# Robot vacuum and mop with lidar

**Who it is for**
- Households with hard floors and short carpet that want daily cleaning without supervision.
- They empty and refill it by hand, without tools and without turning it over.

**What it must do**
- Map the rooms by lidar, vacuum, and wipe with a damp cloth.
- Suction 2700 Pa, rated power 40 W, 14.4 V battery.
- Run 1.4 hours on a charge.
- Carry 0.25 kg of water and 0.3 litres of dust.
- Leave no water on the floor while parked.

**Where it must go**
- Under furniture with a 110 mm gap.
- Turn on the spot between chair legs 400 mm apart; soft, yielding parts may touch them.
- Over door strips up to 8 mm high.
- Stop at stairs.
- Notice a 5 N push anywhere on its front half, and furniture that catches only its highest point.

**Limits**
- At most 4 kg without water, so that one hand can carry it.
- Laser class 1 to IEC 60825-1.
- Indoor use, with dust, hair and damp.

**What it must fit**
- Our present dock: 19 V, 1 A, with an infrared beacon.
- Its two sprung contacts stand 70 mm apart. They meet the robot's underside 9.5 mm above the floor and 50 mm behind its front edge, on pads at least 10 mm square.

**Business**
- 50,000 robots a year.
- Shop price 279 euros; factory cost at most 85 euros.

**Who makes it**
- We are a plastics moulder with a hand assembly line. We buy motors and electronic modules.
- Our mould tools open straight and may have side slides. We have no collapsing cores.

---

## Loads behind the brief

The limit mass is 4 + 0.25 = 4.25 kg, or 42 N. If the two drive wheels carry it all, each takes 21 N. An 8 mm strip acts on a 70 mm wheel at a lever of √(35² − 27²) = 22 mm, so each wheel briefly needs 21 × 0.0223 = 0.47 N m.

Running at 40 W for 1.4 h would take 56 Wh. The pack's size therefore matters as much as the gaps do.

## Fitting between chair legs and under the sofa

| Choice | Taken | Alternative at the limits | Why it loses |
|---|---|---|---|
| Plan | Round, 350 mm, wheels on the centre line | Square | In a 400 mm turning circle it is only 283 mm wide; the wheel wells reach 146 mm from centre |
| Lidar | Behind the bin | Over the bin | The bin's door is at 75.6 mm and the lidar unit is 53.8 mm high: 129 mm against 110 |
| Wheels | Sprung arms | Fixed axle | A strip 90 mm behind centre lifts the mop, and the wheels by about 4 mm |
| Water | Air pump and slit valves | Open drip holes | The tank's own head keeps them running |
| Drive motors | Brushed | Brushless | Dearer motors and drivers, against the cost aim |

The battery and main board lie in front, the roller and bin in the middle, and the fan, lidar and tank behind. The lidar's beam runs at 83 mm, above the 79 mm top. The turret ends at 96 mm.

The pack has four 18650 cells: 14.4 × 3.3 = 47.5 Wh. A block of eight would be 140 mm long and hit the side brush motors, which start 58 mm from centre. These four cells need an average draw below 34 W, so they must give way to four 21700 cells of 5 Ah: 72 Wh, for about 0.1 kg more and a bay 5 mm longer and 6 mm wider and higher, with the main board set higher to clear it. The bay's roof would reach 58.5 mm, where the board now lies at 57, and the keys' screws end 5.5 mm above the board. How board, sockets and leads fit in between has to be worked out.

## Keeping the wheels pressed down

Each gear case is also the swing arm, 59.9 mm from pivot to axle. A 26° drop gives 26 mm. The spring pulls 0.51 × 24.4 + 4 = 16.4 N on a 27 mm lever, which is 16.4 × 27 / 59.9 = 7.4 N at the tyre. A stronger spring risks lifting the body off its upper stops. When the arm hangs fully down, about 4.4 N remains.

## Torque at each drive

Drag figures are assumptions for testing.

| Drive | Needs | Has, rated / peak |
|---|---|---|
| Wheel, 62:1 | 0.1 N m rolling, 0.47 on a strip | 0.25 / 0.8 N m |
| Roller, 7.1:1 | 2 N at 20 mm: 0.04 N m | 0.06 / 0.2 N m |
| Side brush, 37:1 | 0.3 N at 82 mm: 0.025 N m | 0.035 / 0.15 N m |
| Lidar, belt 5.8:1 | 0.001 N m | 0.002 / 0.008 N m |

At 80 rpm the wheels give 0.29 m/s. At peak torque the last wheel mesh carries 0.8 / 0.014 = 57 N. On the nylon pinion that is 57 / (6 × 0.8 × 0.3) = 40 MPa, where damp PA6 begins to yield, so the driver's limit must come down towards the strip's 0.47 N m (23 MPa); at rated torque it is 12 MPa. The outer axle bush sees about 56 N, or 56 / (4 × 3) = 4.7 MPa on bronze.

## Dust path

The roller throws dirt up a throat into the bin, and a rubber flap closes the inlet when the air stops. Behind the filter a duct leads to a bought brushless blower. Its 66 mm impeller at 18,000 rpm has a tip speed of 62 m/s; 2700 Pa is 0.58 of ρu², which suits this type of fan.

The brush deck hangs on pivots and rises 6°, about 5 mm at the roller. A ramp on its guard leads it up.

The side brushes' shafts have 0.2 mm of play in their bores, which would let hair into the gears. A felt ring on each shaft is to keep it out, as is another on the roller; all are drawn 0.2 mm thinner than their gaps and must be thicker.

## Water only on command

The tank is 14.8 mm deep inside, a head of 0.15 kPa. The valves open at 1 kPa, so this head can't open them. Warmth can: shut-in air gains about 0.35 kPa per degree in a stiff tank, so the tank needs a vent that opens when the air pump stops. Three springs of 1.2 N press the mop holder down.

## Feeling furniture

Two springs hold the bumper forward with 2.0 N, rising to 3.1 N after its 3.5 mm travel. Kite-shaped slots turn a knock on the flank into a backward slide, on to a microswitch. The cage round the lidar also slides, by 1.2 mm, on to a switch of its own. Four cliff sensors watch the front and flanks, and two more look down 34 mm behind the axle, for stairs in reverse.

## Pieces and how they are made

At 50,000 a year, moulds pay for nearly every shaped piece.

| Pieces | Material | Process and what it asks |
|---|---|---|
| Chassis, bottom cover, turret guard | PC-ABS | Injection moulded; tougher than ABS |
| Top shell, lid, bumper, housings, tank | ABS | Injection moulded; drafted walls, slides for vents and bezel |
| Bin, windows | PC | Polished moulds |
| Gears | Acetal, PA6 | Precision moulds; most meshes pair unlike plastics |
| Caster fork and wheel, roller case cover | PA6 | Injection moulded |
| Tyres, brush arms | TPE | Moulded over their hubs |
| Roller blades | TPE | Extruded, cut to length |
| Gaskets, battery pad, felt rings, mop cloth | Foam, felt | Die cut |
| Axles, caster stem | Steel | Cold headed |
| Springs | Spring steel | Coiled |
| Charging contacts | Brass, nickel plated | Stamped |
| Lidar pulley | Brass | Turned |

Without collapsing cores, the bin door's and roller guard's hook barbs are formed by steel that reaches through windows in their plates. To save moulds, one motor pinion serves wheels and side brushes, and one double gear serves wheels and roller.

## Bought units and leads

I buy the motors, blower, pump, battery, camera, sensors, switches and a class 1 lidar head. The drive limits add up to 2 × 1 + 2.2 + 2 × 0.3 + 1.7 = 6.5 A, below the 8 A fuse with the small loads added.

Leads run from sockets round the main board. The two that rise to the top shell have service loops, so they can be plugged in with the shell held 70 mm above its seat. The lidar head gets its power through a pair of coils, without slip rings.

## Assembly and service

1. Build the wheel arms, side drives, deck and lidar on the bench.
2. Fit the caster, contacts and sensors to the chassis.
3. Lay in the wheel arms, housings and springs, then the side drives, deck, duct and fan.
4. Fit the camera and main board, and plug in the chassis's leads.
5. Plug in and screw down the loaded top shell; add the bin, lid, rear panel and bumper.
6. Fit the battery and bottom cover, then the roller, the felt rings, brushes and tank.

The bin lifts out under the lid and the tank slides out behind. Two pinch clips free the roller guard, and one screw frees each side brush. The battery is behind a cover with six screws, which comes off once the side brushes are removed.

## Check against the brief

| Target | Verdict |
|---|---|
| 110 mm gap | Met: 96 mm |
| 400 mm between legs | Met: 352 mm swept by the rigid body |
| 4 kg | 3.3 kg estimated, 3.4 kg with the bigger pack; to be weighed |
| 2700 Pa | Blower's rating; to be tested at the floor, as the duct is only 7.8 mm high under the fan |
| 14.4 V | Met: four cells of 3.6 V |
| 40 W | To be tested: fan, roller, wheels and brushes at full rating total 24 + 10 + 8 + 3 = 45 W; pump, lidar and electronics come on top. The controller must cap the whole draw at 40 W by slowing roller and wheels, so that the fan keeps its 24 W |
| 1.4 h | Missed at a steady 40 W (1.2 h) until the bigger pack is in (1.8 h); to be tested in normal cleaning |
| 0.25 kg water | To be measured on a moulded tank: 309 ml inside the walls, less about 20 ml for ramp, baffles, sockets and the lid's inner parts and, filled level, about 35 ml for air caught under the lid, leaves 254 ml, too close on rounded volumes. A tank 2.2 mm shallower would leave the duct more room, but hold only 211 ml |
| 0.3 l dust | Met: 0.43 l inside the walls, less about 0.09 l for filter, grip wells and taper, is about 0.34 l. Under half lies below the inlet, so suction with a full bin is to be tested |
| No water when parked | To be tested once the tank has its vent; the damp cloth rests on the floor and needs a lift, or a tray if the buyer agrees |
| 8 mm strips | Missed on narrow ones, which the side brush hubs may catch; wide ones to be tested |
| Stairs | Missed in reverse as long as the caster's load with a full tank is unknown; to be tested on the flanks, and ahead once the front sensors' place or the top speed has changed |
| 5 N push | To be tested: the springs take 3.1 N from ahead, the switches add to it, and a knock on the flank needs more, so slots and springs must be worked out with friction |
| Contact at the highest point | To be tested; the guard's springs reach 2.6 N |
| Emptying and filling by hand | Met; the tank's two latches take both hands |
| Laser class 1 | Met by the bought head's rating |
| Dust, hair and damp | To be tested with thicker felt rings; whether the boards need a coating is to be settled |
| Dock | Met: pads 70 mm apart, at 9.5 mm, 50 mm behind the body's front edge, flat over 11.5 × 14 mm; infrared receivers in front |
| 85 euros | Not costed, which must be done before release; brushed motors, shared gears and few painted parts serve it |

Weak spots, of which I accept the last:

- **Strips:** the 22 mm caster needs 3.5 N of push for each newton it carries on an 8 mm strip. The side brush hubs hang at 4.8 mm and may catch a narrow one. They must rise above 8 mm, into a recess in the bottom cover. The cover's edge is only 12.6 mm from a hub's centre and a cover screw 21 mm, so recess, rim and brush arms have to be worked out together. The caster's load must be worked out against the tyres' grip.
- **Stairs:** without the two rear cliff sensors only the wheel-drop switches would warn in reverse. The tank keeps these sensors out of the tail, so they see the edge only once the mop hangs over it. The caster must still carry weight then with a full tank, which is to be measured. At 0.29 m/s their 34 mm would leave 0.12 s to stop; the controller must halve the speed in reverse, which would give 0.23 s. Ahead, the front sensors lead the caster by only 11 mm, or 0.04 s: their place or the top speed must change to suit the stopping distance.
- **Lidar:** one post of its guard stands straight ahead and hides about 10°, all three 30°. Mapping is to be tested, and the posts made narrower if it suffers.
- **Repair:** changing a wheel arm means lifting the top shell.

Open points, none of them yet in the model that follows:

- **Hold up release:** brush hub height, caster load with an empty and a full tank, bigger pack, tank vent, parked cloth, front cliff sensors, thicker felt rings, the bumper's slots and springs, the controller's limits on wheel torque, reverse speed and power, costing.

design.py (build123d, millimetres) builds the pieces and their assembly, and ends with product, the parts list, where each made piece names the folder of its shop programs. Its other words: bodies: what moves as one, the first standing still; joins: how the copies of a body hold; joints: a tree, each at 0 in the pose drawn; flexible: thin and springy; stops: copies that meet at the end of a range; couples: gears, screws, belts and cables; followers: pushed along until they touch; rolls: how it runs on the floor; springs: their two ends; cables: drawn only; order: each copy with the way it comes from, and how far; show: about six seconds of the product at work; along: threaded on before the wire is fixed; bends: pressed aside as the other moves; limbs: a latch, tab or flap that bends as part of its piece; yearly: how many are made in a year; spec: the ratings, loads, sizes and flows of such a product; drives: what moves each axis; tools: tool points with their payload. Part 1 of 4:

FILE: design.py
"""Round robot vacuum and mop with a lidar turret. It drives toward -y; +x is its left side."""

import math

from build123d import *


DRAFT = 0.6
WALL, HULL_WALL, RIB = 2.0, 2.5, 1.6
SIDES = (1, -1)  # left, right
PILOT, CLEAR = 2.3, 3.3  # holes for 2.9 tapping screws
SMALL_PILOT, SMALL_CLEAR = 1.75, 2.5  # holes for 2.2 tapping screws
TIGHT, GLUE = 0.04, 0.1  # the grip of plastic on a part that a knurl, flat or shoulder secures, and the play of a glued seat
PIN_SEAT, SWITCH_PILOT = 2.05, 1.45  # blind seats of the gears' pins, and holes for 1.8 tapping screws
EAR_Z = (3, 4.5)  # the screw ear of a sensor, socket or pump, over its seat

# ---- Body
BODY_R = 175
SKIRT_Z, RIM_Z, TOP_Z = 14, 77.6, 79
LID_R, LID_FLAT_R, LID_Z, PANEL_Z = 160.5, 152, 76.2, 76.8
SEAM_Y, SEAM_JOG_Y, SEAM_JOG_X, SEAM_GAP = 86, 65, (53, 73), 0.8
DECK_UNDER, DECK_Z = 71.1, 73.6  # the top shell under the lid
BUMPER_END_Y, REAR_WALL_Y = 16, 21
BUMPER_TRAVEL, BUMPER_SWAY = 3.5, (2.3, 2.5)  # straight back; aside and back under a knock on its flank
STRIP_Z, STRIP_END_Y, STRIP_END_R, STRIP_PROUD = 22, -15, 4, 0.6
BEZEL_W, BEZEL_Z, BEZEL_PROUD, BEZEL_BLEND = 83, (25.5, 72.5), 1.1, 0.9
WINDOW_W, WINDOW_Z, SLOT_Z = 69, (41.5, 66), (30, 40)
WINDOW_SEAT_R = 172.7
LENS_X, LENS_Z, NOSE = 18, 54, (50, 14)
START_KEY, START_D, KEY_RING_D = (0, -135), 19, 25
DOCK_KEY, DOCK_D = (0, -113), 31
KEY_SCREWS = [(25, -135), (-29, -113)]
RESET, RESET_D, KEY_GAP, KEY_TRAVEL = (-29, -135), 11.6, 0.3, 0.55
NOTCH_R, NOTCH_DEEP = 17, 7  # the finger notch in the lid's front edge
NOTCH = (0, NOTCH_DEEP - LID_R - NOTCH_R)
FINGER_WELL, FINGER_FLOOR = (14, -166, -149.5), 66.8  # under it: half width, front and back
VENT_X, VENT_PITCH, VENTS, VENT_Z = -70, 6, 8, (41, 55)

# ---- Lid hinge and fixings
HINGE_X, HINGE_Y, HINGE_W, HINGE_PIN_L = 113, 101, 12, 20
NECK_R, LUG_R, LID_SWING = (16.3, 23.3), 27, 92
GUSSET_Y, GUSSET_T = 30, 2.2
PANEL_PEGS = [(s * x, y) for x, y in ((90, 114), (50, 75)) for s in SIDES]
PANEL_HOOK_X, PANEL_HOOK_Y, PANEL_CATCH_Z = 72, (92, 128), 68.1
CATCHES, CATCH_Z = [(s * 48, -132) for s in SIDES], (DECK_Z - 3, DECK_Z + 0.3)
TOOL_AT = (-141, -6)
LEAD_W = 2.9
DECK_RIBS = [(76, -73, 76, -144), (76, -95, 132, -95), (0, -79.5, 76, -79.5), (111.2, 36, 111.2, 70), (110.6, 70, 146, 70), (82, 70, 82, 138), (58, 140, 82, 140)]

# ---- Chassis
HULL_AT, HULL_R, HULL_TOP = (0, 3), 169.3, 38
FLOOR_UNDER, FLOOR_Z = 16.5, 19
BAY_Y, BAY_UNDER, BAY_Z = 66.8, 24.7, 27.2  # raised floor over the tank
COVER_Z, COVER_TOP, COVER_R, COVER_END_Y = 10, 12.5, 163.5, 60
SHELL_SCREWS = [(s * x, y) for x, y in ((76, -73), (134, 52), (19, 154)) for s in SIDES]
SHELL_SEAT_Z = 62
COVER_SCREWS = [(s * x, y) for x, y in ((48.5, -98), (129, -86), (100, 53)) for s in SIDES]
SPRUE, CHASSIS_FOOT = (0, 35), 12.8
STRIP_SCREWS = [(s * 169.6 * math.sin(math.radians(a)), -169.6 * math.cos(math.radians(a))) for a in (20, 66) for s in SIDES]
GUIDE_PIN = (158, -19.5)
BUMPER_SPRING_X, BUMPER_SPRING_Y, BUMPER_SPRING_Z = 44, (-164.5, -146.5), 34
BUMPER_STOP_X = (54, 68)
BUMP_SWITCH, PUSHER_X = (84, -126.5, 31), 88.5
BATTERY, BATTERY_Y, BATTERY_ROOF = (70, 37.4, 37), -85, 50.5
BATTERY_SOCKET, NICHE_ROOF, SOCKET_EAR = (-36, -56.5), 42, (-5, -7.5)
SOCKET_BODY, SOCKET_MOUTH = (13, 7), (11, 5)
CASTER_Y, CASTER_TRAIL, CASTER_D, CASTER_SKIRT, CASTER_ROOF, CASTER_TOP = -133, 7, 22, 19, 30, 41
CONTACT, CONTACT_W, CONTACT_T, CONTACT_Z = (35, -125), 14, 0.5, 9.5
CONTACT_BEND, CONTACT_FLANGE, CONTACT_HOLES = 0.75, 9, [(3.2, 12.3), (-3.8, 12.3)]  # screw, lead
CLIFFS = [(s * x, y, 90 - s * (90 - a)) for x, y, a in ((66, -137, 25), (152, -36, 90), (152, 34, 90)) for s in SIDES]
CARPET_SENSOR, SPEAKER, WALL_SENSOR = (-18, -49), (18, -49), (-159, 0)
CLIFF_EAR, WALL_EAR, PUMP_EAR = 13, (0, 12), (13, -8)
CAMERA_POST, CAMERA_Z = (33, -153), 43.3
RECEIVER_Y, RECEIVER, RECEIVER_Z = -160, (54, 15), 28
BOARD, BOARD_Y, BOARD_Z, BOARD_T = (122, 88), -104, 57, 1.6
BOARD_SCREWS = [(s * x, y) for x, y in ((50, -74), (50, -129)) for s in SIDES]
KEY_BOARD, KEY_BOARD_AT, KEY_BOARD_Z = (66, 40), (-2, -124), 65.95
PUMP = (92, 112)
FRONT_RIBS = [(37, -74, 103.5, -74, 30), (50, -74, 50, -129, 36), (21, -129, 50, -129, 30), (50, -117.6, 117, -117.6, 27),
              (100, 39, 100, 68, 25), (100, 53, 160.5, 53, 36), (115, 39, 115, 68, 33), (149.6, 18, 167.5, 18, 33), (54, 68, 154.5, 68, 34)]  # both sides: from, to, top
REAR_RIBS = [(-74, 154, 74, 154), (10, 95, 10, 170), (58, 68, 58, 160), (78, 68, 78, 151), (122, 68, 122, 118), (-114.5, 68, -114.5, 125.5), (-37.5, 120, -37.5, 166.5),
             (-76, 133, -76, 152.5), (-142.5, 92, -102, 92), (58, 112, 82, 112), (102, 112, 127.5, 112), (-43, 120, 10, 120), (-23.5, 112, -23.5, 137), (-101, 137, 58, 137)]
REAR_RIB_TOP = 35

# ---- Drive wheels
WHEEL_X, WHEEL_D, WHEEL_W, RIM_D = 115, 70, 18, 58
AXLE_Z = WHEEL_D / 2
TREAD_BLOCKS = 20
SHIFT = 0.3  # pinions are shifted out, wheels in
WHEEL_TRAIN = [(0.5, 12, 30), (0.6, 12, 34), (0.7, 12, 36), (0.8, 12, 35)]  # module, pinion, wheel: 62 to 1
WHEEL_SHAFTS = [sum(m * (a + b) / 2 for m, a, b in WHEEL_TRAIN[:k]) for k in range(5)]
ARM_X, ARM_Y, ARM_DROP = 125.5, -WHEEL_SHAFTS[-1], 26
CASE_FLOOR, PLANE_A, PLANE_B, CASE_RIM = 2.5, (2.9, 7.4), (7.8, 13.8), 14.2
CASE_SCREWS = [(12.5, 11.4), (12.5, -11.4), (WHEEL_SHAFTS[-1] + 18.6, 0)]
LEVER_W, LEVER_T, LEVER_EYE = 8, 3.5, 27
WELL_X, WELL_Y = (102.5, 146), (-77.5, 39.5)
HOUSING_ROOF, ARCH_R, ARCH_WALL, ARCH_X = 53, 37, 1.6, ARM_X + 3.1
HOUSING_SCREWS = [(115, -81), (115, 43), (149.6, 18)]
EYE_D, EYE_AFT = 2.5, 1
SPRING_X, SPRING_POST_Y, SPRING_POST_D = ARM_X + CASE_RIM - LEVER_T / 2, 28, 4.4
SPRING_Y, SPRING_Z = ARM_Y + EYE_AFT + EYE_D / 2, AXLE_Z + LEVER_EYE  # where the spring's front hook bears in the lever's eye
DROP_SWITCH, DROP_FINGER, DROP_FINGER_D, DROP_FINGER_Z = (124, -44.5), (-2.2, 25), 3.5, 4
WHEEL_MOTOR = dict(d=24.4, length=30.8, shaft=2, out=7.4, boss=6.4, screw=2.5, pitch=17, flat=0.3)

# ---- Roller and its floating deck
ROLLER_Y, ROLLER_Z, ROLLER_D, ROLLER_L, ROLLER_CORE_D = -4, 19.5, 40, 160, 24  # its tips sweep 0.5 into the floor
HOOD_R, HOOD_Z, HOOD_X = 21.2, 6.5, (-86, 81)
DECK_PIVOT, DECK_ARM_X, DECK_FLOAT = (-52, 24), 50, 6
PIVOT_SCREW = (54.6, -59.5)
THROAT, THROAT_Z = (34, 9), 46
DECK_STOP_X = 40
GUARD_Y, GUARD_RAMP, GUARD_MOUTH = (-36, -21, 22), 24, (-20.5, 12.3)  # nose, foot of the ramp and rear edge; its slope; the roller's opening
LATCH_X, LATCH_Z = 66, (9.5, 21)  # the guard's front hooks: root and catch
CLIP_Y, CLIP_T, CLIP_GAP, CLIP_BARB, CLIP_TOP, KEEPER_Z = (11.5, 19.9), 1.6, 3, 1.1, 21.5, (10, 12.5)  # the pinch clips at its ends
ROLLER_TRAIN = [(0.6, 12, 34), (0.7, 12, 27), (0.7, 27, 30)]  # 7.1 to 1
ROLLER_SHAFTS = [sum(m * (a + b) / 2 for m, a, b in ROLLER_TRAIN[:k]) for k in range(4)]
ROLLER_CASE_TILT, BUSH_PROUD = 46, 1.5  # the socket's bush stands out of the case, and centres it in the hood
ROLLER_CASE_EARS = [(26, -17.5), (ROLLER_SHAFTS[-1], 27)]
ROLLER_CASE_SCREWS = [(14, 13.9), (37, -13.2)]
ROLLER_MOTOR = dict(d=27.7, length=38, shaft=2.3, out=7.4, boss=10, screw=2.5, pitch=16, flat=0.3)
LIP_Y, LIP_L, LIP_TAB, LIP_PITCH, LIP_TABS = 15, 150, 12, 27, 6

# ---- Side brushes
BRUSH, BRUSH_R, SLEEVE_R, BRUSH_Z = (113, -100), 82, 43, 7.2
BRUSH_TURN, KNEE_R, SLEEVE_DIP = -81, 28, 12  # beyond the knee each sleeve points down at the floor
BRUSH_SQUARE, HUB_Z = 4.4, (4.8, 6.9, 8.7, 11.7)  # underside, screw seat, floor of the square and top
SIDE_STAGE = (0.5, 12, 40)  # three times: 37 to 1
SIDE_PITCH = SIDE_STAGE[0] * (SIDE_STAGE[1] + SIDE_STAGE[2]) / 2
SIDE_PLANES, SIDE_FACE, SIDE_RIM, SIDE_TOP = (9.2, 5.8, 2.4), 3, 12.6, 15
SIDE_EARS = [(15, 17.6), (15, -17.6)]
SIDE_SCREWS = [(32, 13.8), (32, -13.8)]
SIDE_MOTOR = dict(d=32, length=19.5, shaft=2, out=7.3, boss=6.2, screw=2.5, pitch=16, flat=0.3)

# ---- Lidar
TURRET, TURRET_R, TURRET_Z, TURRET_BROW_Z = (0, 111), 34, 96, 88
TRIM_R = (37, 42.5)
TRIM_SEAT = (39, 77.9)  # its spigot and rebate in the rear panel
ROTOR_R, BEAM_Z, LENS_ANGLE, LASER_ANGLE = 29.6, 83, 17, -9
POSTS, POST_HALF = (-90, 30, 150), 5
GUARD_X, GUARD_TRAVEL, GUARD_FLANGE_Z, GUARD_PEG_D, GUARD_PEG_Z = 42, 1.2, 76, 4.4, DECK_UNDER - 0.2  # the guard slides back on to a switch
GUARD_SCREWS = [(s * GUARD_X, TURRET[1] + t * 19.5) for t in SIDES for s in SIDES]
GUARD_SPRING_Y, GUARD_SWITCH, GUARD_TAB_X = (TURRET[1] - 5, TURRET[1] + 5), (-47.6, 113, DECK_UNDER - 2), -44.6
VANES = 15
LIDAR_SCREWS = [(0, 41), (23.5, -33.5), (-23.5, -33.5)]
LIDAR_UNDER, LIDAR_Z, LIDAR_BEARING_Z, PLATTER_Z = 55.5, 57.5, 60, 71
BELT_Z, BELT_D, BELT_SPAN, BELT_ROOTS = 65, 1.5, 48, (27, 4)
HEAD_SCREWS = [(19, 8), (-19, 8)]
LIDAR_MOTOR = dict(d=24.4, length=12.3, shaft=2, out=12, boss=6.2, screw=2, pitch=16, flat=0)

# ---- Bin, duct and fan
BIN_X, BIN_Y, BIN_STEP_Y, BIN_Z, BIN_SHELF_Z, BIN_WALL = 91, (-18.8, 62.8), 26, 21, 54, 2
BIN_NOTCH = (76.5, -6.5)  # this corner clears the roller's gear case, and lets the door on one way only
BIN_PLAY = (3.5, 0.7)
BIN_LATCH_Z = 61
GRIP_Y, GRIP_WELL, GRIP_T, GRIP_Z = 32, (22, 22), 2.6, 58.6
SEAL_W, SEAL_T, SEAL_SQUEEZE = 3, 3, 0.9
FLAP_Y, FLAP_T = (-15, -9.5, 10), 0.5  # front edge, end of the glued strip and free edge
OUTLET_X, OUTLET_Z = 40, (26, 48)
FILTER, FILTER_Y, FILTER_FRAME = (92, 10, 47), 53.25, 3
DUCT_Y, DUCT_FOOT, DUCT_HIGH, DUCT_LOW = 64.4, 28.55, 52, 37
SILL_Y, SILL_Z = 70, DUCT_FOOT + WALL  # back edge and top of the sill under the duct's mouth, which presses the gasket's front run
DUCT_BACK, DUCT_CORNER = 92, (14, 20)  # this corner is cut off beside the fan
DUCT_SCREWS = [(48.6, 80), (0, 96.6)]
FAN, FAN_Z = (-69, 106), 38.4
FAN_D, IMPELLER_D, FAN_OUTLET = 76, 66, (30.5, 46)  # its outlet: middle and end
FAN_EARS = [(45.5, 14), (-45.5, -14)]

# ---- Tank and mop
TANK_R, TANK_X, TANK_Y, TANK_Z, TANK_WALL, TANK_TRAVEL = 174.5, 124, 70, (5.9, 22.3), 1.6, 115
TANK_GATE_X, RAIL_X, RAIL_Z, RAIL_TABS = 141, 127.5, 19.7, [(71, 81), (93.5, 102)]  # it slides out backward, its top's flanges on two tabs a side
TANK_ARM_X, TANK_ARM_Y, TANK_BARB = (128.2, 130.6), (78, 99, 114), 1.8  # its spring arms: root, catch and end
DRIPS, FILLER, AIR_PORT = [(x, 108) for x in (-50, 0, 50)], (45, 130), (68, 80)
VALVE_D, VALVE_GRIP = 4, 1.2
CLOTH_T, HOLDER_X, HOLDER_TOP, MOP_NOSE, MOP_NOSE_Y, MOP_RAMP = 2.5, 130, 4.5, (85, 1), 61, 25
MOP_SEATS, MOP_FLOAT, MOP_SPRING_Z = [(88, 106), (-88, 106), (0, 143)], (-2, TANK_Z[0] - HOLDER_TOP), (9.3, 18.3)
TAPE, TAPE_T, TAPES = (100, 12), 0.4, [(62, 94), (-62, 94), (0, 156)]

# ---- Sockets round the main board: name, poles, pitch, edge, place along it
SOCKETS = {**{f"{hand} {name}": (poles, pitch, edge, y) for hand, edge in (("left", 0), ("right", 180)) for name, poles, pitch, y in (
    ("drop", 2, 1.25, -70.5), ("wheel", 6, 2, -88), ("brush", 2, 2, -102.5), ("side cliff", 5, 1.25, -113), ("bump", 2, 1.25, -122), ("front cliff", 4, 1.25, -131))},
    "wall": (4, 1.25, 90, -51), "fan": (4, 2, 90, -39.5), "battery": (3, 3.96, 90, -26), "carpet": (4, 1.25, 90, -13.5), "lidar": (8, 1.25, 90, 0),
    "speaker": (2, 1.25, 90, 12), "roller": (2, 2.5, 90, 22), "pump": (3, 1.25, 90, 39),
    "contacts": (3, 2, 270, -41), "receiver": (4, 1.25, 270, -20), "camera": (12, 0.5, 270, 0), "keys": (6, 1.25, 270, 42)}


# ======== Sketches and features ========
def polar(r, angle, at=(0, 0)):
    return (at[0] + r * math.cos(math.radians(angle)), at[1] + r * math.sin(math.radians(angle)))


def pair(x, y):
    return [(x, y), (-x, y)]


def upward(face):
    return face if face.normal_at().Z > 0 else -face


def poly(*corners):
    """A polygon; a corner's third number rounds it."""
    face = upward(Face(Wire.make_polygon([c[:2] for c in corners])))
    for x, y, r in (c for c in corners if len(c) > 2 and c[2]):
        face = face.fillet_2d(r, [face.vertices().sort_by_distance((x, y, 0))[0]])
    return upward(face)


def rect(x0, x1, y0, y1, r=0):
    return poly((x0, y0, r), (x1, y0, r), (x1, y1, r), (x0, y1, r))


def pad(w, h, at=(0, 0), r=0):
    return rect(at[0] - w / 2, at[0] + w / 2, at[1] - h / 2, at[1] + h / 2, r)


def disc(d, at=(0, 0)):
    return Face(Wire.make_circle(d / 2, Plane((*at, 0))))


def discs(d, places):
    return [disc(d, at) for at in places]


def ngon(sides, across_flats):
    return poly(*(polar(across_flats / 2 / math.cos(math.pi / sides), 90 + (k + 0.5) * 360 / sides) for k in range(sides)))


def tangents(a, ra, b, rb):
    """The outline of a band round two circles."""
    way = math.degrees(math.atan2(b[1] - a[1], b[0] - a[0]))
    off = math.degrees(math.acos((ra - rb) / math.dist(a, b)))
    p = [polar(ra, way + off, a), polar(ra, way - off, a), polar(rb, way - off, b), polar(rb, way + off, b)]
    return Wire([Edge.make_three_point_arc(p[0], polar(ra, way + 180, a), p[1]), Edge.make_line(p[1], p[2]),
                 Edge.make_three_point_arc(p[2], polar(rb, way, b), p[3]), Edge.make_line(p[3], p[0])])


def lobe(a, ra, b, rb):
    return upward(Face(tangents(a, ra, b, rb)))


def stadium(w, h, at=(0, 0)):
    return lobe((at[0] - (w - h) / 2, at[1]), h / 2, (at[0] + (w - h) / 2, at[1]), h / 2)


def segment(r, y, at=HULL_AT, side=1):
    """What lies behind y of a circle (side -1: ahead of it)."""
    x = math.sqrt(r * r - (y - at[1]) ** 2)
    return upward(Face(Wire([Edge.make_line((-x, y), (x, y)), Edge.make_three_point_arc((x, y), (0, at[1] + side * r), (-x, y))])))


def sector(r0, r1, a0, a1, at=(0, 0)):
    arcs = [Edge.make_three_point_arc(*(polar(r, a, at) for a in (a0, (a0 + a1) / 2, a1))) for r in (r0, r1)]
    return upward(Face(Wire(arcs + [Edge.make_line(polar(r0, a, at), polar(r1, a, at)) for a in (a0, a1)])))


def teeth(module, count, shift, phase=0):
    """Involute teeth of 20 degrees, thinned for backlash; one of them points along phase."""
    pitch, pressure = module * count / 2, math.radians(20)
    base, tip, root = pitch * math.cos(pressure), pitch + module * (1 + shift), pitch - module * (1.25 - shift)
    thick = module * (math.pi / 2 + 2 * shift * math.tan(pressure) - 0.1)

    def half(r):
        angle = math.acos(min(base / r, 1))
        return math.degrees(thick / 2 / pitch + math.tan(pressure) - pressure - math.tan(angle) + angle)

    radii, edges = (root, pitch - 0.2 * module, tip), []
    for k in range(count):
        mid = phase + k * 360 / count
        up, down = ([polar(r, mid + s * half(r)) for r in radii] for s in (-1, 1))
        edges += [Edge.make_three_point_arc(*up), Edge.make_line(up[2], down[2]), Edge.make_three_point_arc(*down[::-1]),
                  Edge.make_line(down[0], polar(root, mid + 360 / count - half(root)))]
    return upward(Face(Wire(edges)))


def pinion_teeth(stage):
    return teeth(stage[0], stage[1], SHIFT)


def wheel_teeth(stage, shift=-SHIFT):
    return teeth(stage[0], stage[2], shift, 180 + 180 / stage[2])


FRONT = Plane.XZ  # sketch in x and z, extrude toward -y
SIDE = Plane.YZ  # sketch in y and z, extrude toward +x


def boss(sketch, start, end, draft=DRAFT, on=Plane.XY, mode=Mode.ADD):
    """Extrudes a sketch from one level to another; the draft narrows it on the way."""
    faces = [on.offset(start).location * upward(f) for s in (sketch if isinstance(sketch, list) else [sketch]) for f in s.faces()]
    if not draft:
        return extrude(faces, end - start, mode=mode)
    neutral = Plane(on.offset(start).origin, z_dir=on.z_dir * (end - start))
    solids = extrude(faces, end - start, mode=Mode.PRIVATE).solids()
    solids = [s.draft([f for f in s.faces() if abs(f.normal_at().dot(on.z_dir)) < 0.5], neutral, draft) for s in solids]
    if mode != Mode.PRIVATE:
        add(solids, mode=mode)
    return Part(solids)


def pocket(sketch, start, end, draft=DRAFT, on=Plane.XY):
    return boss(sketch, start, end, draft, on, Mode.SUBTRACT)


def hole(d, places, start, end, on=Plane.XY):
    return pocket(discs(d, places), start, end, 0, on)


def bore(d, places, start, end):
    """A deep hole with half a degree of draft, d across at half its depth."""
    return pocket(discs(d + abs(end - start) * math.tan(math.radians(0.5)), places), start, end, 0.5)


def lead_in(d, places, mouth, way, size=0.3):
    """A chamfer at the mouth of a hole that runs from that level up (way 1) or down."""
    return pocket(discs(d + 2 * size, places), mouth, mouth + way * (size + 0.1), 45)


def turned(*profile, at=(0, 0), mode=Mode.ADD):
    """Revolves a profile of (radius, z) about an upright axis."""
    return revolve(Plane((*at, 0), x_dir=(0, 1, 0), z_dir=(1, 0, 0)).location * poly(*profile), Axis((*at, 0), (0, 0, 1)), mode=mode)


def pillar(places, floor, top):
    """A tall screw boss, cored from under the floor."""
    boss(discs(7 + (top - floor) / 40, places), floor, top)
    pocket(discs(3.9 + (top - floor) / 50, places), floor - HULL_WALL, top - 9)
    bore(PILOT, places, top, top - 9.5)


def rib(x0, y0, x1, y1, thick=RIB):
    """A rib's footprint along x or y."""
    return pad(max(abs(x1 - x0), thick), max(abs(y1 - y0), thick), ((x0 + x1) / 2, (y0 + y1) / 2))


def hook_window(root, length):
    """The steel that reaches through a plate to form the barb of a snap arm."""
    return boss(rect(0, 1.9, -5, 5), -WALL - 0.5, length, on=root, mode=Mode.PRIVATE)


def hook(root, length, thick, barb=0.75, tail=0):
    """A snap arm along the plane's normal, its barb toward the plane's x. A tail takes a thumbnail."""
    grown = length * math.tan(math.radians(DRAFT))
    tip = barb + grown
    boss(rect(-thick, tip + grown, -4, 4), -0.5, length + 2.2 + tail, on=root)
    add(hook_window(root, length), mode=Mode.SUBTRACT)
    ramp = Plane(root.origin, x_dir=root.x_dir, z_dir=-root.y_dir)
    pocket(poly((tip + 0.2, length), (0, length + 2.4), *[(-0.1, length + 2.4 + tail)] * bool(tail), (2.2, length + 2.4 + tail)), -5, 5, 0, ramp)


def rise(run, angle):
    return run * math.tan(math.radians(angle))


# ======== The skin ========
RIM_OUTSIDE = [(BODY_R, SKIRT_Z), (BODY_R - 0.55, 73.4, 3), (171.3, RIM_Z + 0.3, 2.5)]
RIM_INSIDE = [(170.5, 73.9), (172.2, 72), (172.75, SKIRT_Z)]


def drum(r, z0=0, z1=100):
    """An upright cylinder about the body's centre, to trim with."""
    return Solid.make_cylinder(r, z1 - z0, Plane((0, 0, z0), x_dir=(0, 1, 0)))


def bumper_room():
    with BuildPart() as room:
        turned((0, SKIRT_Z), (0, 74.3), (163, 74.3), *RIM_INSIDE)
    return room.part


def strip_room(gap):
    """What lies under the strip's top edge, which is rounded off at its ends."""
    end = STRIP_END_Y + gap
    return boss(poly((-200, 10), (end + 0.12, 10), (end, STRIP_Z, STRIP_END_R + gap), (-200, STRIP_Z)), -190, 190, 0, SIDE, Mode.PRIVATE)


def make_bumper():
    middle = sum(BEZEL_Z) / 2
    height = BEZEL_Z[1] - BEZEL_Z[0]
    with BuildPart() as bezel:
        boss(pad(BEZEL_W + 1.5, height + 2.5, (0, middle), 9), 168, 177, 16, FRONT)
        add(drum(BODY_R + BEZEL_PROUD) - drum(173.2), mode=Mode.INTERSECT)
    with BuildPart() as backing:  # the wall is doubled behind the windows
        boss(pad(BEZEL_W - 3, height - 3, (0, middle - 0.5), 7), 176, 160, 2, FRONT)
        add(drum(173.6) - drum(WINDOW_SEAT_R - 2), mode=Mode.INTERSECT)
    with BuildPart() as recess:
        boss(pad(BEZEL_W - 5, height - 6, (0, middle - 0.5), 6.5), 177, 166, 12, FRONT)
        add(drum(WINDOW_SEAT_R), mode=Mode.SUBTRACT)
    with BuildPart() as inside:  # screw bosses, spring pegs, switch pushers and stops
        for x, y in STRIP_SCREWS:
            boss(lobe((x, y), 2.3, (x, y - 12), 2.6), STRIP_Z, 30)
        boss(discs(7.4, pair(BUMPER_SPRING_X, BUMPER_SPRING_Z)), 170, -BUMPER_SPRING_Y[0], 1, FRONT)
        boss(discs(4, pair(BUMPER_SPRING_X, BUMPER_SPRING_Z)), -BUMPER_SPRING_Y[0], 160, 2, FRONT)
        boss([pad(3.4, 6, at) for at in pair(PUSHER_X, BUMPER_SPRING_Z)], 153, 7.8 - BUMP_SWITCH[1], 1, FRONT)
        for x in BUMPER_STOP_X:
            for z, wall in ((BUMPER_SPRING_Z + 0.3, HULL_R - 0.155), (66, HULL_R - 0.35)):  # against the chassis, and the top shell's inner wall
                face = math.sqrt(wall ** 2 - (x - 0.7) ** 2) - HULL_AT[1] + BUMPER_TRAVEL
                boss([pad(1.6, 6, at) for at in pair(x, z)], face + 6, face, 1, FRONT)
        add(drum(173.6), mode=Mode.INTERSECT)
    with BuildPart() as part:
        turned(*RIM_OUTSIDE, (163, 75.5), (163, 74.3), *RIM_INSIDE)
        pocket(rect(-200, 200, BUMPER_END_Y - 0.7, 200), 80, 10)
        add(strip_room(0.3), mode=Mode.SUBTRACT)
        add([bezel.part, backing.part, inside.part])
        add(recess.part, mode=Mode.SUBTRACT)
        fillet([e for e in part.edges() if math.hypot((e @ 0.5).X, (e @ 0.5).Y) > BODY_R + BEZEL_PROUD - 0.01], BEZEL_BLEND)  # the bezel's soft shoulders
        pocket(stadium(NOSE[0] + 1.4, NOSE[1] + 1.4, (0, LENS_Z)), 176, 164, 1, FRONT)
        pocket(stadium(58, 7, (0, sum(SLOT_Z) / 2)), 176, 164, 1, FRONT)
        pocket(stadium(13, 6, (WALL_SENSOR[1], 27)), -176, -170, 1, SIDE)  # for the wall sensor
        hole(2 * NOTCH_R, [(0, NOTCH_R - 168)], 73, TOP_Z)  # room for a fingertip, behind the rim's crest
        hole(SMALL_PILOT, STRIP_SCREWS, STRIP_Z, 29)
    return part.part


def make_bumper_strip():
    out = BODY_R + STRIP_PROUD
    with BuildPart() as part:
        turned((164.2, SKIRT_Z), (out, SKIRT_Z), (out - 0.1, STRIP_Z - 0.7), (out - 0.8, STRIP_Z), (172.9, STRIP_Z), (172.8, SKIRT_Z + WALL), (164.2, SKIRT_Z + WALL))
        add(strip_room(0), mode=Mode.INTERSECT)
        tabs = [rect(s * 22, s * 34, -168, -155, 1.5) for s in SIDES] + [rect(s * 154, s * 170, GUIDE_PIN[1] - 4.5, GUIDE_PIN[1] + 4, 1.5) for s in SIDES]
        boss(tabs, SKIRT_Z, SKIRT_Z + WALL, 0)  # they slide between chassis and bottom cover
        boss(discs(4.05, pair(*GUIDE_PIN)), SKIRT_Z + WALL, FLOOR_Z + 2.5)
        boss(discs(7.6, STRIP_SCREWS), SKIRT_Z, STRIP_Z)
        pocket(discs(4.7, STRIP_SCREWS), SKIRT_Z, STRIP_Z - 3.5)
        bore(SMALL_CLEAR, STRIP_SCREWS, STRIP_Z - 3.5, STRIP_Z)
    return part.part


def pane(outline):
    with BuildPart() as part:
        boss(outline, 166, 176, 0, FRONT)
        add(drum(WINDOW_SEAT_R + 1.7) - drum(WINDOW_SEAT_R + 0.05), mode=Mode.INTERSECT)
    return part.part


def make_camera_window():
    return pane(rect(-WINDOW_W / 2, WINDOW_W / 2, *WINDOW_Z, 3.5))


def make_receiver_window():
    return pane(rect(-WINDOW_W / 2 + 0.4, WINDOW_W / 2 - 0.4, *SLOT_Z, 4))


def shell_room():
    with BuildPart() as room:
        turned((0, SKIRT_Z), (0, 72.6), (163.6, 72.6), *RIM_INSIDE)
    return room.part


def bin_outline(grow_x, grow_y):
    x, notch_x = BIN_X + grow_x, BIN_NOTCH[0] + grow_x
    front, notch_y, back, r = BIN_Y[0] - grow_y, BIN_NOTCH[1] - grow_y, BIN_Y[1] + grow_y, 6 + grow_y
    return poly((-x, front, r), (notch_x, front, r), (notch_x, notch_y, 4 - grow_y), (x, notch_y, r), (x, back, r), (-x, back, r))


def bin_shape(grow_x, grow_y, top, shelf, floor):
    """The bin's stepped outline, grown by so much: also its well and its inside."""
    with BuildPart() as shape:
        boss(bin_outline(grow_x, grow_y), top, floor)
        pocket(rect(-110, 110, -60, BIN_STEP_Y - grow_y + 0.5), floor - 1, shelf)
    return shape.part


def tank_gate(top):
    """The opening in a rear wall through which the tank slides."""
    return boss(rect(-TANK_GATE_X, TANK_GATE_X, 90, 240), 10, top, mode=Mode.PRIVATE)


def finger_well(grow):
    half, front, back = FINGER_WELL
    return rect(-half - grow, half + grow, front + 1.5 - grow, back + grow, 3 + grow)


def guard_tab():
    """The footprint of the tab with which the turret's guard presses its switch."""
    x, y, _ = GUARD_SWITCH
    face = y - LEVER_PIVOT[1] - rise(GUARD_TAB_X - x - LEVER_PIVOT[0], LEVER_READY) - 0.45
    return GUARD_TAB_X - 2, GUARD_TAB_X, face - 2.5, face


def well_room():
    return bin_shape(*BIN_PLAY, DECK_Z, BIN_SHELF_Z - 0.2, BIN_Z)


def dock_outline(grow):
    """The dock key: a disc that the start key's ring bites into."""
    face = (disc(DOCK_D + 2 * grow, DOCK_KEY) - disc(KEY_RING_D + 0.6 - 2 * grow, START_KEY)).face()
    return upward(face)


def make_top_shell():
    x, inboard = PANEL_HOOK_X, HINGE_X - HINGE_W / 2
    lidar = [(TURRET[0] + u, TURRET[1] + v) for u, v in LIDAR_SCREWS]
    well_x, well_y = BIN_X + BIN_PLAY[0] + WALL, (BIN_Y[0] - BIN_PLAY[1] - WALL, BIN_Y[1] + BIN_PLAY[1] + WALL)
    with BuildPart() as sway_room:  # the deck's edge is bevelled under the bumper's rim
        turned((HULL_R - 1.8, DECK_Z + 0.2), (HULL_R + 0.2, DECK_Z - 1.8), (HULL_R + 0.2, DECK_Z + 0.2), at=HULL_AT)
        pocket(rect(-200, 200, REAR_WALL_Y + 0.3, 200), DECK_UNDER, TOP_Z, 0)
    with BuildPart() as part:
        # rear wall with its dished rim
        turned(*RIM_OUTSIDE, (LID_R + 0.5, 74.95), (LID_R + 0.5, DECK_UNDER), (163.4, DECK_UNDER), (163.6, 72.6), *RIM_INSIDE)
        pocket(rect(-200, 200, -200, REAR_WALL_Y + 0.7), 80, 10)
        pocket([pad(2.6, VENT_Z[1] - VENT_Z[0], (VENT_X + k * VENT_PITCH, sum(VENT_Z) / 2), 1) for k in range(VENTS)], -176, -152, 1, FRONT)
        add(tank_gate(BAY_UNDER + 0.2), mode=Mode.SUBTRACT)
        # deck, and the inner wall behind the bumper
        boss([disc(2 * LID_R + 3), segment(HULL_R - 0.3, REAR_WALL_Y, side=-1)], DECK_UNDER, DECK_Z, 0)
        add(sway_room.part, mode=Mode.SUBTRACT)
        boss([sector(HULL_R - 2.9, HULL_R - 0.5, a, b, HULL_AT) for a, b in ((176, 256), (284, 364))], DECK_UNDER, HULL_TOP + 0.3)
        boss([rib(s * x0, y0, s * x1, y1) for s in SIDES for x0, y0, x1, y1 in DECK_RIBS], DECK_UNDER, DECK_UNDER - 4)
        # bin well, open to the brush throat and to the fan duct
        add(bin_shape(BIN_PLAY[0] + WALL, BIN_PLAY[1] + WALL, DECK_Z, BIN_SHELF_Z - 0.2 - WALL, BIN_Z - WALL))
        add(well_room(), mode=Mode.SUBTRACT)
        boss([pad(2, 1.9, at) for at in pair(50, BIN_STEP_Y - 0.55)], BIN_Z, 45)  # they hold the bin against the outlet gasket
        pocket(pad(2 * THROAT[0] + 16, 2 * THROAT[1] + 15, r=8), BIN_SHELF_Z - 3, BIN_SHELF_Z, 0)
        pocket(rect(-OUTLET_X - 8.6, OUTLET_X + 8.6, 60, 70), BIN_Z - 3, DUCT_HIGH + 1)
        # fingers that pinch the lidar's lead against the well
        boss([pad(1.4, 6, (-well_x - LEAD_W - 0.7, y)) for y in (-8, 22, 52)] + [pad(6, 1.4, (-80, well_y[0] - LEAD_W - 0.7)), pad(6, 1.4, (-72, well_y[1] + LEAD_W + 0.7))], DECK_UNDER, 65)
        # blisters over the wheel arches, and the well under the lid's notch
        for s in SIDES:
            boss(rect(s * (WELL_X[0] - 2.2), s * (ARCH_X + 2.2), -17.2, 17.2, 2.6), DECK_Z, DECK_Z + 2, 0)
            pocket(rect(s * (WELL_X[0] - 0.5), s * (ARCH_X + 0.5), -15.5, 15.5, 1), DECK_UNDER, DECK_Z + 0.4, 0)
        boss(finger_well(1.5), DECK_UNDER, FINGER_FLOOR - 1.5)
        pocket(finger_well(0), DECK_Z, FINGER_FLOOR)
        pocket(rect(-FINGER_WELL[0], FINGER_WELL[0], -170, FINGER_WELL[1] + 6), DECK_Z, FINGER_FLOOR + 2.5)
        # screw wells
        boss(discs(10.6, SHELL_SCREWS), DECK_UNDER, SHELL_SEAT_Z)
        pocket(discs(7, SHELL_SCREWS), DECK_Z, SHELL_SEAT_Z + WALL)
        hole(CLEAR, SHELL_SCREWS, SHELL_SEAT_Z, DECK_Z)
        # lidar and guard
        boss(discs(6.2, lidar), DECK_UNDER, LIDAR_Z)
        bore(PILOT, lidar, LIDAR_Z, DECK_UNDER)
        pocket([lobe((u, v + 0.15), GUARD_PEG_D / 2 + 0.15, (u, v + GUARD_TRAVEL - 0.15), GUARD_PEG_D / 2 + 0.15) for u, v in GUARD_SCREWS], DECK_UNDER, DECK_Z, 0)
        boss([pad(2.6, 2, at) for at in pair(GUARD_X, GUARD_SPRING_Y[1] + 1)], DECK_Z, PANEL_Z - 0.3, 0)  # the springs' seats
        x0, x1, y0, y1 = guard_tab()
        pocket(rect(x0 - 0.4, x1 + 0.4, y0 - 0.4, y1 + GUARD_TRAVEL + 0.4), DECK_UNDER, DECK_Z, 0)
        screw_at, peg = switch_seat(*GUARD_SWITCH[:2], -1)
        boss(pad(11, 4.6, (GUARD_SWITCH[0], peg[1])), DECK_UNDER, GUARD_SWITCH[2], 0)
        boss(disc(1.85, peg), GUARD_SWITCH[2], GUARD_SWITCH[2] - 3, 0)
        hole(SWITCH_PILOT, [screw_at], GUARD_SWITCH[2], DECK_Z)
        hole(2 * ROTOR_R + 3, [TURRET], DECK_UNDER, DECK_Z)
        # keys
        hole(KEY_RING_D - 2.6, [START_KEY], DECK_UNDER, DECK_Z)
        pocket(dock_outline(0.3), DECK_UNDER, DECK_Z, 0)
        boss(discs(4.8, KEY_SCREWS), DECK_Z, LID_Z - 0.3, 0)
        hole(SMALL_PILOT, KEY_SCREWS, DECK_UNDER, LID_Z)
        hole(RESET_D + 0.6, [RESET], DECK_UNDER, DECK_Z)
        # hinge, catch and panel seats
        boss([pad(HINGE_PIN_L + 4, 7, at) for at in pair(HINGE_X, HINGE_Y)], DECK_UNDER, DECK_UNDER - 1, 0)
        pocket([rect(s * (inboard - 0.4), s * (inboard + HINGE_W + 0.4), HINGE_Y - NECK_R[1] - 0.6, HINGE_Y + 7.5) + rect(s * (inboard - 0.4), s * (inboard + GUSSET_T + 0.4), GUSSET_Y, HINGE_Y)
                for s in SIDES], DECK_UNDER - 1, DECK_Z, 0)
        for s in SIDES:
            hole(2.7, [(HINGE_Y, DECK_Z)], s * (HINGE_X - HINGE_PIN_L / 2 - 0.3), s * (HINGE_X + HINGE_PIN_L / 2 + 0.3), SIDE)
        boss(discs(9, CATCHES), DECK_UNDER, CATCH_Z[0] - 1.6, 0)
        hole(6 + GLUE, CATCHES, DECK_Z, CATCH_Z[0])
        hole(2.8, PANEL_PEGS, DECK_UNDER, DECK_Z)
        boss([rect(s * (x + 0.1), s * (x + 1.7), y - 4.5, y + 4.5) for s in SIDES for y in PANEL_HOOK_Y], DECK_UNDER, PANEL_CATCH_Z)
        pocket([rect(s * (x - 2.4), s * (x + 0.1), y - 3.4, y + 3.4) for s in SIDES for y in PANEL_HOOK_Y], DECK_UNDER, DECK_Z, 0)
        boss(discs(3, [(TOOL_AT[0], TOOL_AT[1] + v) for v in (-22, 0)]), DECK_Z, DECK_Z + 2.4, 0)
    return part.part


def seam_cut(side, gap):
    """What lies beyond the seam, seen from the lid (side -1) or the rear panel (side 1)."""
    y, jog = SEAM_Y + side * gap, SEAM_JOG_Y + side * gap
    inner, outer = (x - side * gap * 0.4 for x in SEAM_JOG_X)
    return poly((-200, y), (-outer, y, 12), (-inner, jog, 12), (inner, jog, 12), (outer, y, 12), (200, y), (200, -side * 200), (-200, -side * 200))


def top_disc(side, under):
    """Lid and rear panel are one crowned disc, parted along the seam."""
    turned((0, under), (LID_R, under), (LID_R, TOP_Z - 1.3), (LID_FLAT_R + 3, TOP_Z, 25), (0, TOP_Z))
    pocket(seam_cut(side, SEAM_GAP / 2), under - 1, TOP_Z + 1, 0)


def neck_slab(side):
    with BuildPart() as slab:
        boss(pad(HINGE_W, 80, (side * HINGE_X, HINGE_Y)), LID_Z + 0.5, 42)
    return slab.part


def gooseneck(side):
    """A channel that reaches round the rear panel's edge to the pin, with a gusset under the lid."""
    pivot, under = (HINGE_Y, DECK_Z), DECK_UNDER - DECK_Z
    inboard, outboard, web = (side * (HINGE_X + u) for u in (-HINGE_W / 2, HINGE_W / 2, 2.5 - HINGE_W / 2))
    shut = Pos(*pivot) * Rot(0, 0, LID_SWING)  # the spoke is drawn as it lies when open, its lug under the deck
    spoke = poly((0, 2.2), (-NECK_R[0], under), (-LUG_R, under), (1 - LUG_R, under - 3), (-21, under - 7), (-13, under - 7), (0.6, -2.6))
    with BuildPart() as gusset:
        boss(rect(inboard, inboard + side * GUSSET_T, GUSSET_Y, HINGE_Y - 20), LID_Z + 0.5, 60)
        pocket(poly((GUSSET_Y - 1, DECK_Z + 1.2), (HINGE_Y - 19, 63.6), (HINGE_Y - 19, 59), (GUSSET_Y - 1, 59)), -150, 150, 0, SIDE)
    with BuildPart() as neck:
        for outline in (sector(*NECK_R, 165, 200 + LID_SWING, pivot), shut * spoke, disc(5.8, pivot)):
            boss(outline, inboard, outboard, DRAFT, SIDE)
        add(neck_slab(side), mode=Mode.INTERSECT)
        add(gusset.part)
        cores = [sector(NECK_R[0] + 1.9, NECK_R[1] - 1.9, 175, 199 + LID_SWING, pivot), shut * poly((-4.6, -1), (-14.6, -4), (-15.4, -7.5), (-13.4, -7.5), (-4.6, -3.2))]
        pocket(cores, outboard, web, DRAFT, SIDE)
        hole(2.65, [pivot], inboard, outboard, SIDE)
    return neck.part


def make_lid():
    necks = [gooseneck(s) for s in SIDES]
    with BuildPart() as part:
        top_disc(-1, LID_Z)
        pocket(disc(KEY_RING_D + 0.8, START_KEY) + disc(DOCK_D + 0.8, DOCK_KEY), LID_Z, TOP_Z, 0)
        turned((0, LID_Z - 0.1), (NOTCH_R + 1.3, LID_Z - 0.1), (NOTCH_R, LID_Z + 1), (NOTCH_R, TOP_Z - 0.9), (NOTCH_R + 1.6, TOP_Z + 0.1), (0, TOP_Z + 0.1),
               at=NOTCH, mode=Mode.SUBTRACT)  # the finger notch, undercut
        boss([sector(153.6, 155, a, b) for a, b in ((152, 262), (278, 388))], LID_Z, DECK_Z, 1)  # it rests on this rib
        boss([pad(1.2, 150, (s * 98, -25)) for s in SIDES] + [pad(150, 1.2, (0, y)) for y in (-85, -35)], LID_Z, DECK_Z + 0.8, 1)
        boss(discs(8.6, CATCHES), LID_Z, CATCH_Z[1], 0)
        hole(6 + GLUE, CATCHES, DECK_Z, CATCH_Z[1] + 2)
        add(necks)
    return part.part


def make_rear_panel():
    x, z = PANEL_HOOK_X, PANEL_CATCH_Z - 0.05
    with BuildPart() as part:
        top_disc(1, PANEL_Z)
        pocket(seam_cut(1, SEAM_GAP / 2 + 0.5), TOP_Z, TOP_Z - 1.5, 25)  # the lid's edge swings past this bevel
        hole(2 * TRIM_R[1] + 0.4, [TURRET], TRIM_SEAT[1], TOP_Z)
        hole(2 * TRIM_SEAT[0] + GLUE, [TURRET], PANEL_Z, TOP_Z)
        boss(discs(4, PANEL_PEGS), PANEL_Z, DECK_Z)
        boss(discs(2.6, PANEL_PEGS), DECK_Z, DECK_UNDER, 0)
        for s in SIDES:  # caps over the hinge pins, and snap arms
            boss([pad(1.6, 6.4, (s * HINGE_X + t * (HINGE_W / 2 + 1.3), HINGE_Y)) for t in SIDES], PANEL_Z, DECK_Z)
            hole(2.7, [(HINGE_Y, DECK_Z)], s * (HINGE_X - HINGE_W), s * (HINGE_X + HINGE_W), SIDE)
            for y in PANEL_HOOK_Y:
                boss(rect(s * (x - 1.4), s * (x + 0.85), y - 3, y + 3), PANEL_Z, z - 3.4)
                neck = ((x - 0.05, PANEL_Z), (x - 0.05, z), (x + 0.55, z), (x + 1, z - 0.3), (x + 1, PANEL_Z))
                ramp = ((x + 0.95, z - 1), (x - 0.3, z - 3.5), (x + 2, z - 3.5))
                pocket([poly(*((s * u, v) for u, v in cut)) for cut in (neck, ramp)], -y - 4, -y + 4, 0, FRONT)
    return part.part


def guard_room():
    with BuildPart() as room:
        boss(disc(2 * TURRET_R + 0.5), DECK_Z, TURRET_BROW_Z + 0.5, 1)
    return room.part


def make_turret_guard():
    r, top, ring = TURRET_R, TURRET_Z, TRIM_R[0] - GUARD_TRAVEL - 0.3
    pegs = [(x - TURRET[0], y - TURRET[1]) for x, y in GUARD_SCREWS]
    front, back = (y - TURRET[1] for y in GUARD_SPRING_Y)
    crown = lambda radius: top - 0.4 - (radius - 20) / 10
    with BuildPart() as posts:
        boss([sector(r - 2.7, r + 3, a - POST_HALF, a + POST_HALF) for a in POSTS], TURRET_BROW_Z + 0.5, DECK_Z)
        add(guard_room(), mode=Mode.INTERSECT)
    with BuildPart() as haunches:  # the posts flare into the cap
        boss([sector(r - 8, r + 6, a - POST_HALF - 3.5, a + POST_HALF + 3.5) for a in POSTS], TURRET_BROW_Z + 0.2, TURRET_BROW_Z - 2.8, 38)
        add(guard_room() - drum(r - 2.45), mode=Mode.INTERSECT)
    with BuildPart() as part:
        grooves = [p for g in (22.5, 24.5, 26.5, 28.5, 30.5)[::-1] for p in ((g + 0.45, crown(g + 0.45)), (g, crown(g) - 0.35), (g - 0.45, crown(g - 0.45)))]
        turned((0, top - 2.6), (20, top - 2.7), (r - 3.4, top - 3.6), (r - 2.6, top - 4.4), (r - 2.5, TURRET_BROW_Z), (r - 0.02, TURRET_BROW_Z), (r - 0.15, top - 3.2), (r - 1.9, crown(r - 1.9)), *grooves,
               (20.6, crown(20.6)), (20.2, top - 1.1), (19.6, top - 1.1), (18.8, top), (0, top))
        add([posts.part, haunches.part])
        turned((r + 0.4, DECK_Z), (41, DECK_Z), (41, GUARD_FLANGE_Z), (ring, GUARD_FLANGE_Z), (ring - 0.1, TOP_Z - 1.5), (r + 0.46, TOP_Z - 2.4))
        boss([sector(r - 0.6, r + 1.5, a - POST_HALF + 0.4, a + POST_HALF - 0.4) for a in POSTS], DECK_Z, DECK_Z + 2.9)
        # wings with the springs' windows, pegs that slide in the deck, and the switch's tab
        boss([rect(s * 36.5, s * (GUARD_X + 5), -23.5, 23.5, 3) for s in SIDES], DECK_Z, GUARD_FLANGE_Z, 0)
        pocket([rect(x - 1.7, x + 1.7, front, back + 2.3) for x in (GUARD_X, -GUARD_X)], DECK_Z, GUARD_FLANGE_Z, 0)
        boss(discs(GUARD_PEG_D, pegs), DECK_Z, GUARD_PEG_Z)
        bore(SMALL_PILOT, pegs, GUARD_PEG_Z, GUARD_FLANGE_Z)
        boss(Pos(0, -TURRET[1]) * rect(*guard_tab()), DECK_Z, GUARD_SWITCH[2] - 4.4, 0.5)
    return part.part


def make_trim_ring():
    (inner, outer), (spigot, seat) = TRIM_R, TRIM_SEAT
    with BuildPart() as part:
        turned((inner, PANEL_Z), (spigot, PANEL_Z), (spigot, seat), (outer, seat), (outer, TOP_Z - 0.1), (outer - 0.5, TOP_Z + 0.3), (inner + 0.9, TOP_Z + 0.3), (inner, seat))
    return part.part


def make_key_ring():
    inner, outer, seat = START_D / 2 + 0.25, KEY_RING_D / 2, (KEY_RING_D - 2.6 - GLUE) / 2
    with BuildPart() as part:
        turned((inner, DECK_UNDER + 0.2), (seat, DECK_UNDER + 0.2), (seat, DECK_Z), (outer, DECK_Z), (outer - 0.06, TOP_Z - 0.1), (outer - 0.5, TOP_Z + 0.3),
               (inner + 0.7, TOP_Z + 0.3), (inner + 0.08, TOP_Z - 0.3))
    return part.part


KEY_FOOT, KEY_EYE = DECK_UNDER - 1.2, KEY_BOARD_Z + BOARD_T
SWITCH_TOP = KEY_EYE + 5.05  # tact switches 6 x 6 x 5, on their solder


def key_flexure(at, screw, edge):
    """A key's stem, its springy arm and the eye that the board's screw clamps."""
    boss(disc(3, at), TOP_Z - 1.4, SWITCH_TOP + KEY_GAP, 1)
    boss(rect(math.copysign(edge, screw[0]), screw[0], at[1] - 2, at[1] + 2), KEY_FOOT, DECK_UNDER, 0)
    boss(disc(5.6, screw), DECK_UNDER, KEY_EYE)
    hole(SMALL_CLEAR, [screw], KEY_EYE, DECK_UNDER)

def make_start_key():
    r = START_D / 2
    with BuildPart() as part:
        turned((r - 1.4, KEY_FOOT), (r, KEY_FOOT), (r - 0.1, TOP_Z - 0.3), (r - 0.6, TOP_Z - 0.1), (3, TOP_Z - 0.7, 20), (0, TOP_Z - 0.7), (0, TOP_Z - 2.2), (r - 1.5, TOP_Z - 1.9), at=START_KEY)
        key_flexure(START_KEY, KEY_SCREWS[0], r - 1.2)
    return part.part


def make_dock_key():
    with BuildPart() as part:
        boss(dock_outline(0), KEY_FOOT, TOP_Z)
        pocket(dock_outline(-1.4), KEY_FOOT, TOP_Z - 1.6)
        boss(rect(RESET[0] - 2, RESET[0] + 2, RESET[1], KEY_SCREWS[1][1]), KEY_FOOT, DECK_UNDER, 0)  # the reset key, a cap over its switch under the lid
        boss(disc(RESET_D, RESET), KEY_FOOT, SWITCH_TOP + KEY_GAP + 1.4)
        pocket(disc(RESET_D - 2.4, RESET), KEY_FOOT, SWITCH_TOP + KEY_GAP)
        key_flexure(DOCK_KEY, KEY_SCREWS[1], DOCK_D / 2 - 1.2)
    return part.part


def make_brush_hub():
    under, seat, floor, top = HUB_Z
    with BuildPart() as part:
        turned((0, under), (5.6, under), (7, under + 0.6), (7.05, BRUSH_Z), (6.95, top), (0, top))
        pocket(ngon(4, BRUSH_SQUARE + 0.15), top, floor, 0)
        hole(4.6, [(0, 0)], under, seat)
        hole(SMALL_CLEAR, [(0, 0)], seat, floor)
    return part.part


def sleeve_z(r):
    """The height of a sleeve's middle."""
    return BRUSH_Z - rise(max(r - KNEE_R, 0), SLEEVE_DIP)


def make_brush_arms():
    section = lambda r, half: SIDE.offset(r).location * Pos(0, sleeve_z(r)) * poly((3, 0), (2.3, half), (-2.3, half), (-3, 0), (-2.3, -half), (2.3, -half))
    with BuildPart() as arm:
        loft([section(8, 1.8), section(KNEE_R, 1.8), section(SLEEVE_R, 1.6)], ruled=True)
        add(make_tuft(), mode=Mode.SUBTRACT)
    with BuildPart() as part:
        turned((6, HUB_Z[0] + 0.6), (7.2, HUB_Z[0] + 0.6), (10.5, BRUSH_Z), (9.8, BRUSH_Z + 2), (6, BRUSH_Z + 2))
        add([Rot(0, 0, a) * arm.part for a in (0, 120, 240)])
        add(make_brush_hub(), mode=Mode.SUBTRACT)
    return part.part


def make_tuft():
    # Straight, a tuft would end 5 below the floor; it is drawn as the floor bends it up
    middle = [(r, sleeve_z(r)) for r in (SLEEVE_R - 10, SLEEVE_R + 2)] + [(53, 2.2), (62, 1.2), (72, 0.8), (BRUSH_R, 0.7)]
    with BuildPart() as part:
        boss(poly(*((r, z + 0.7) for r, z in middle), *((r, z - 0.7) for r, z in middle[::-1])), -1.5, 1.5, 0, FRONT)
    return part.part


# ======== Chassis and underside ========
def well_outline(side, inset):
    return rect(side * (WELL_X[0] + inset), side * (WELL_X[1] - inset), WELL_Y[0] + inset, WELL_Y[1] - inset, 3.5 - inset)


def cliff_outlines(grow):
    return [Pos(x, y) * Rot(0, 0, a) * pad(16 + 2 * grow, 7 + 2 * grow, r=1.5 + grow) for x, y, a in CLIFFS]


def switch_seat(x, y, facing):
    """The holes of a microswitch: the inner one takes a screw, the outer one a peg."""
    return sorted(switch_holes(x, y, facing), key=lambda at: abs(at[0]))


def rail_windows():
    """The steel that reaches through the bay's roof to form the tabs that carry the tank."""
    outlines = [rect(s * (TANK_X + 0.44), s * (RAIL_X + 0.5), *tab) for s in SIDES for tab in RAIL_TABS]
    return boss(outlines, BAY_Z, TANK_Z[1] - 0.1, mode=Mode.PRIVATE)


def sway_slot(x, y):
    """A kite for one of the bumper's pins: a knock from the side slides it back along a flank, on to a switch."""
    (aside, back), y = BUMPER_SWAY, y + 0.15
    return Face(Wire.make_polygon([(x, y), (x + aside, y + back - 0.15), (x, y + BUMPER_TRAVEL + 0.1), (x - aside, y + back - 0.15)]).offset_2d(2.15))


def side_frame(side):
    """A side drive: origin under its motor, x toward the brush."""
    return Plane((side * (BRUSH[0] - 3 * SIDE_PITCH), BRUSH[1], FLOOR_Z), x_dir=(side, 0, 0), z_dir=(0, 0, 1)).location


def switch_holes(x, y, facing):
    return [(x + u, y - facing * 1.5) for u in (-3.25, 3.25)]


SIDE_MOUNTS = [(s * (BRUSH[0] - 3 * SIDE_PITCH + u), BRUSH[1] + v) for s in SIDES for u, v in SIDE_EARS]
HOUSING_MOUNTS = [(s * x, y) for s in SIDES for x, y in HOUSING_SCREWS]
FAN_MOUNTS = [(FAN[0] + u, FAN[1] + v) for u, v in FAN_EARS]
SPEAKER_SLOTS = [stadium(18 - abs(v), 2.4, (SPEAKER[0], SPEAKER[1] + v)) for v in (-6, -2, 2, 6)]
CONTACT_SCREWS, CONTACT_LEADS = ([(x + u, y + v) for x, y in pair(*CONTACT)] for u, v in CONTACT_HOLES)
SENSOR_SCREWS = [polar(CLIFF_EAR, a, (x, y)) for x, y, a in CLIFFS] + [(WALL_SENSOR[0] + WALL_EAR[0], WALL_SENSOR[1] + WALL_EAR[1])]
PUMP_SCREW, SOCKET_SCREW = ((x + u, y + v) for (x, y), (u, v) in ((PUMP, PUMP_EAR), (BATTERY_SOCKET, SOCKET_EAR)))
DECK_OPENING = (-101.8, 101.8, -36.5, 23.5)
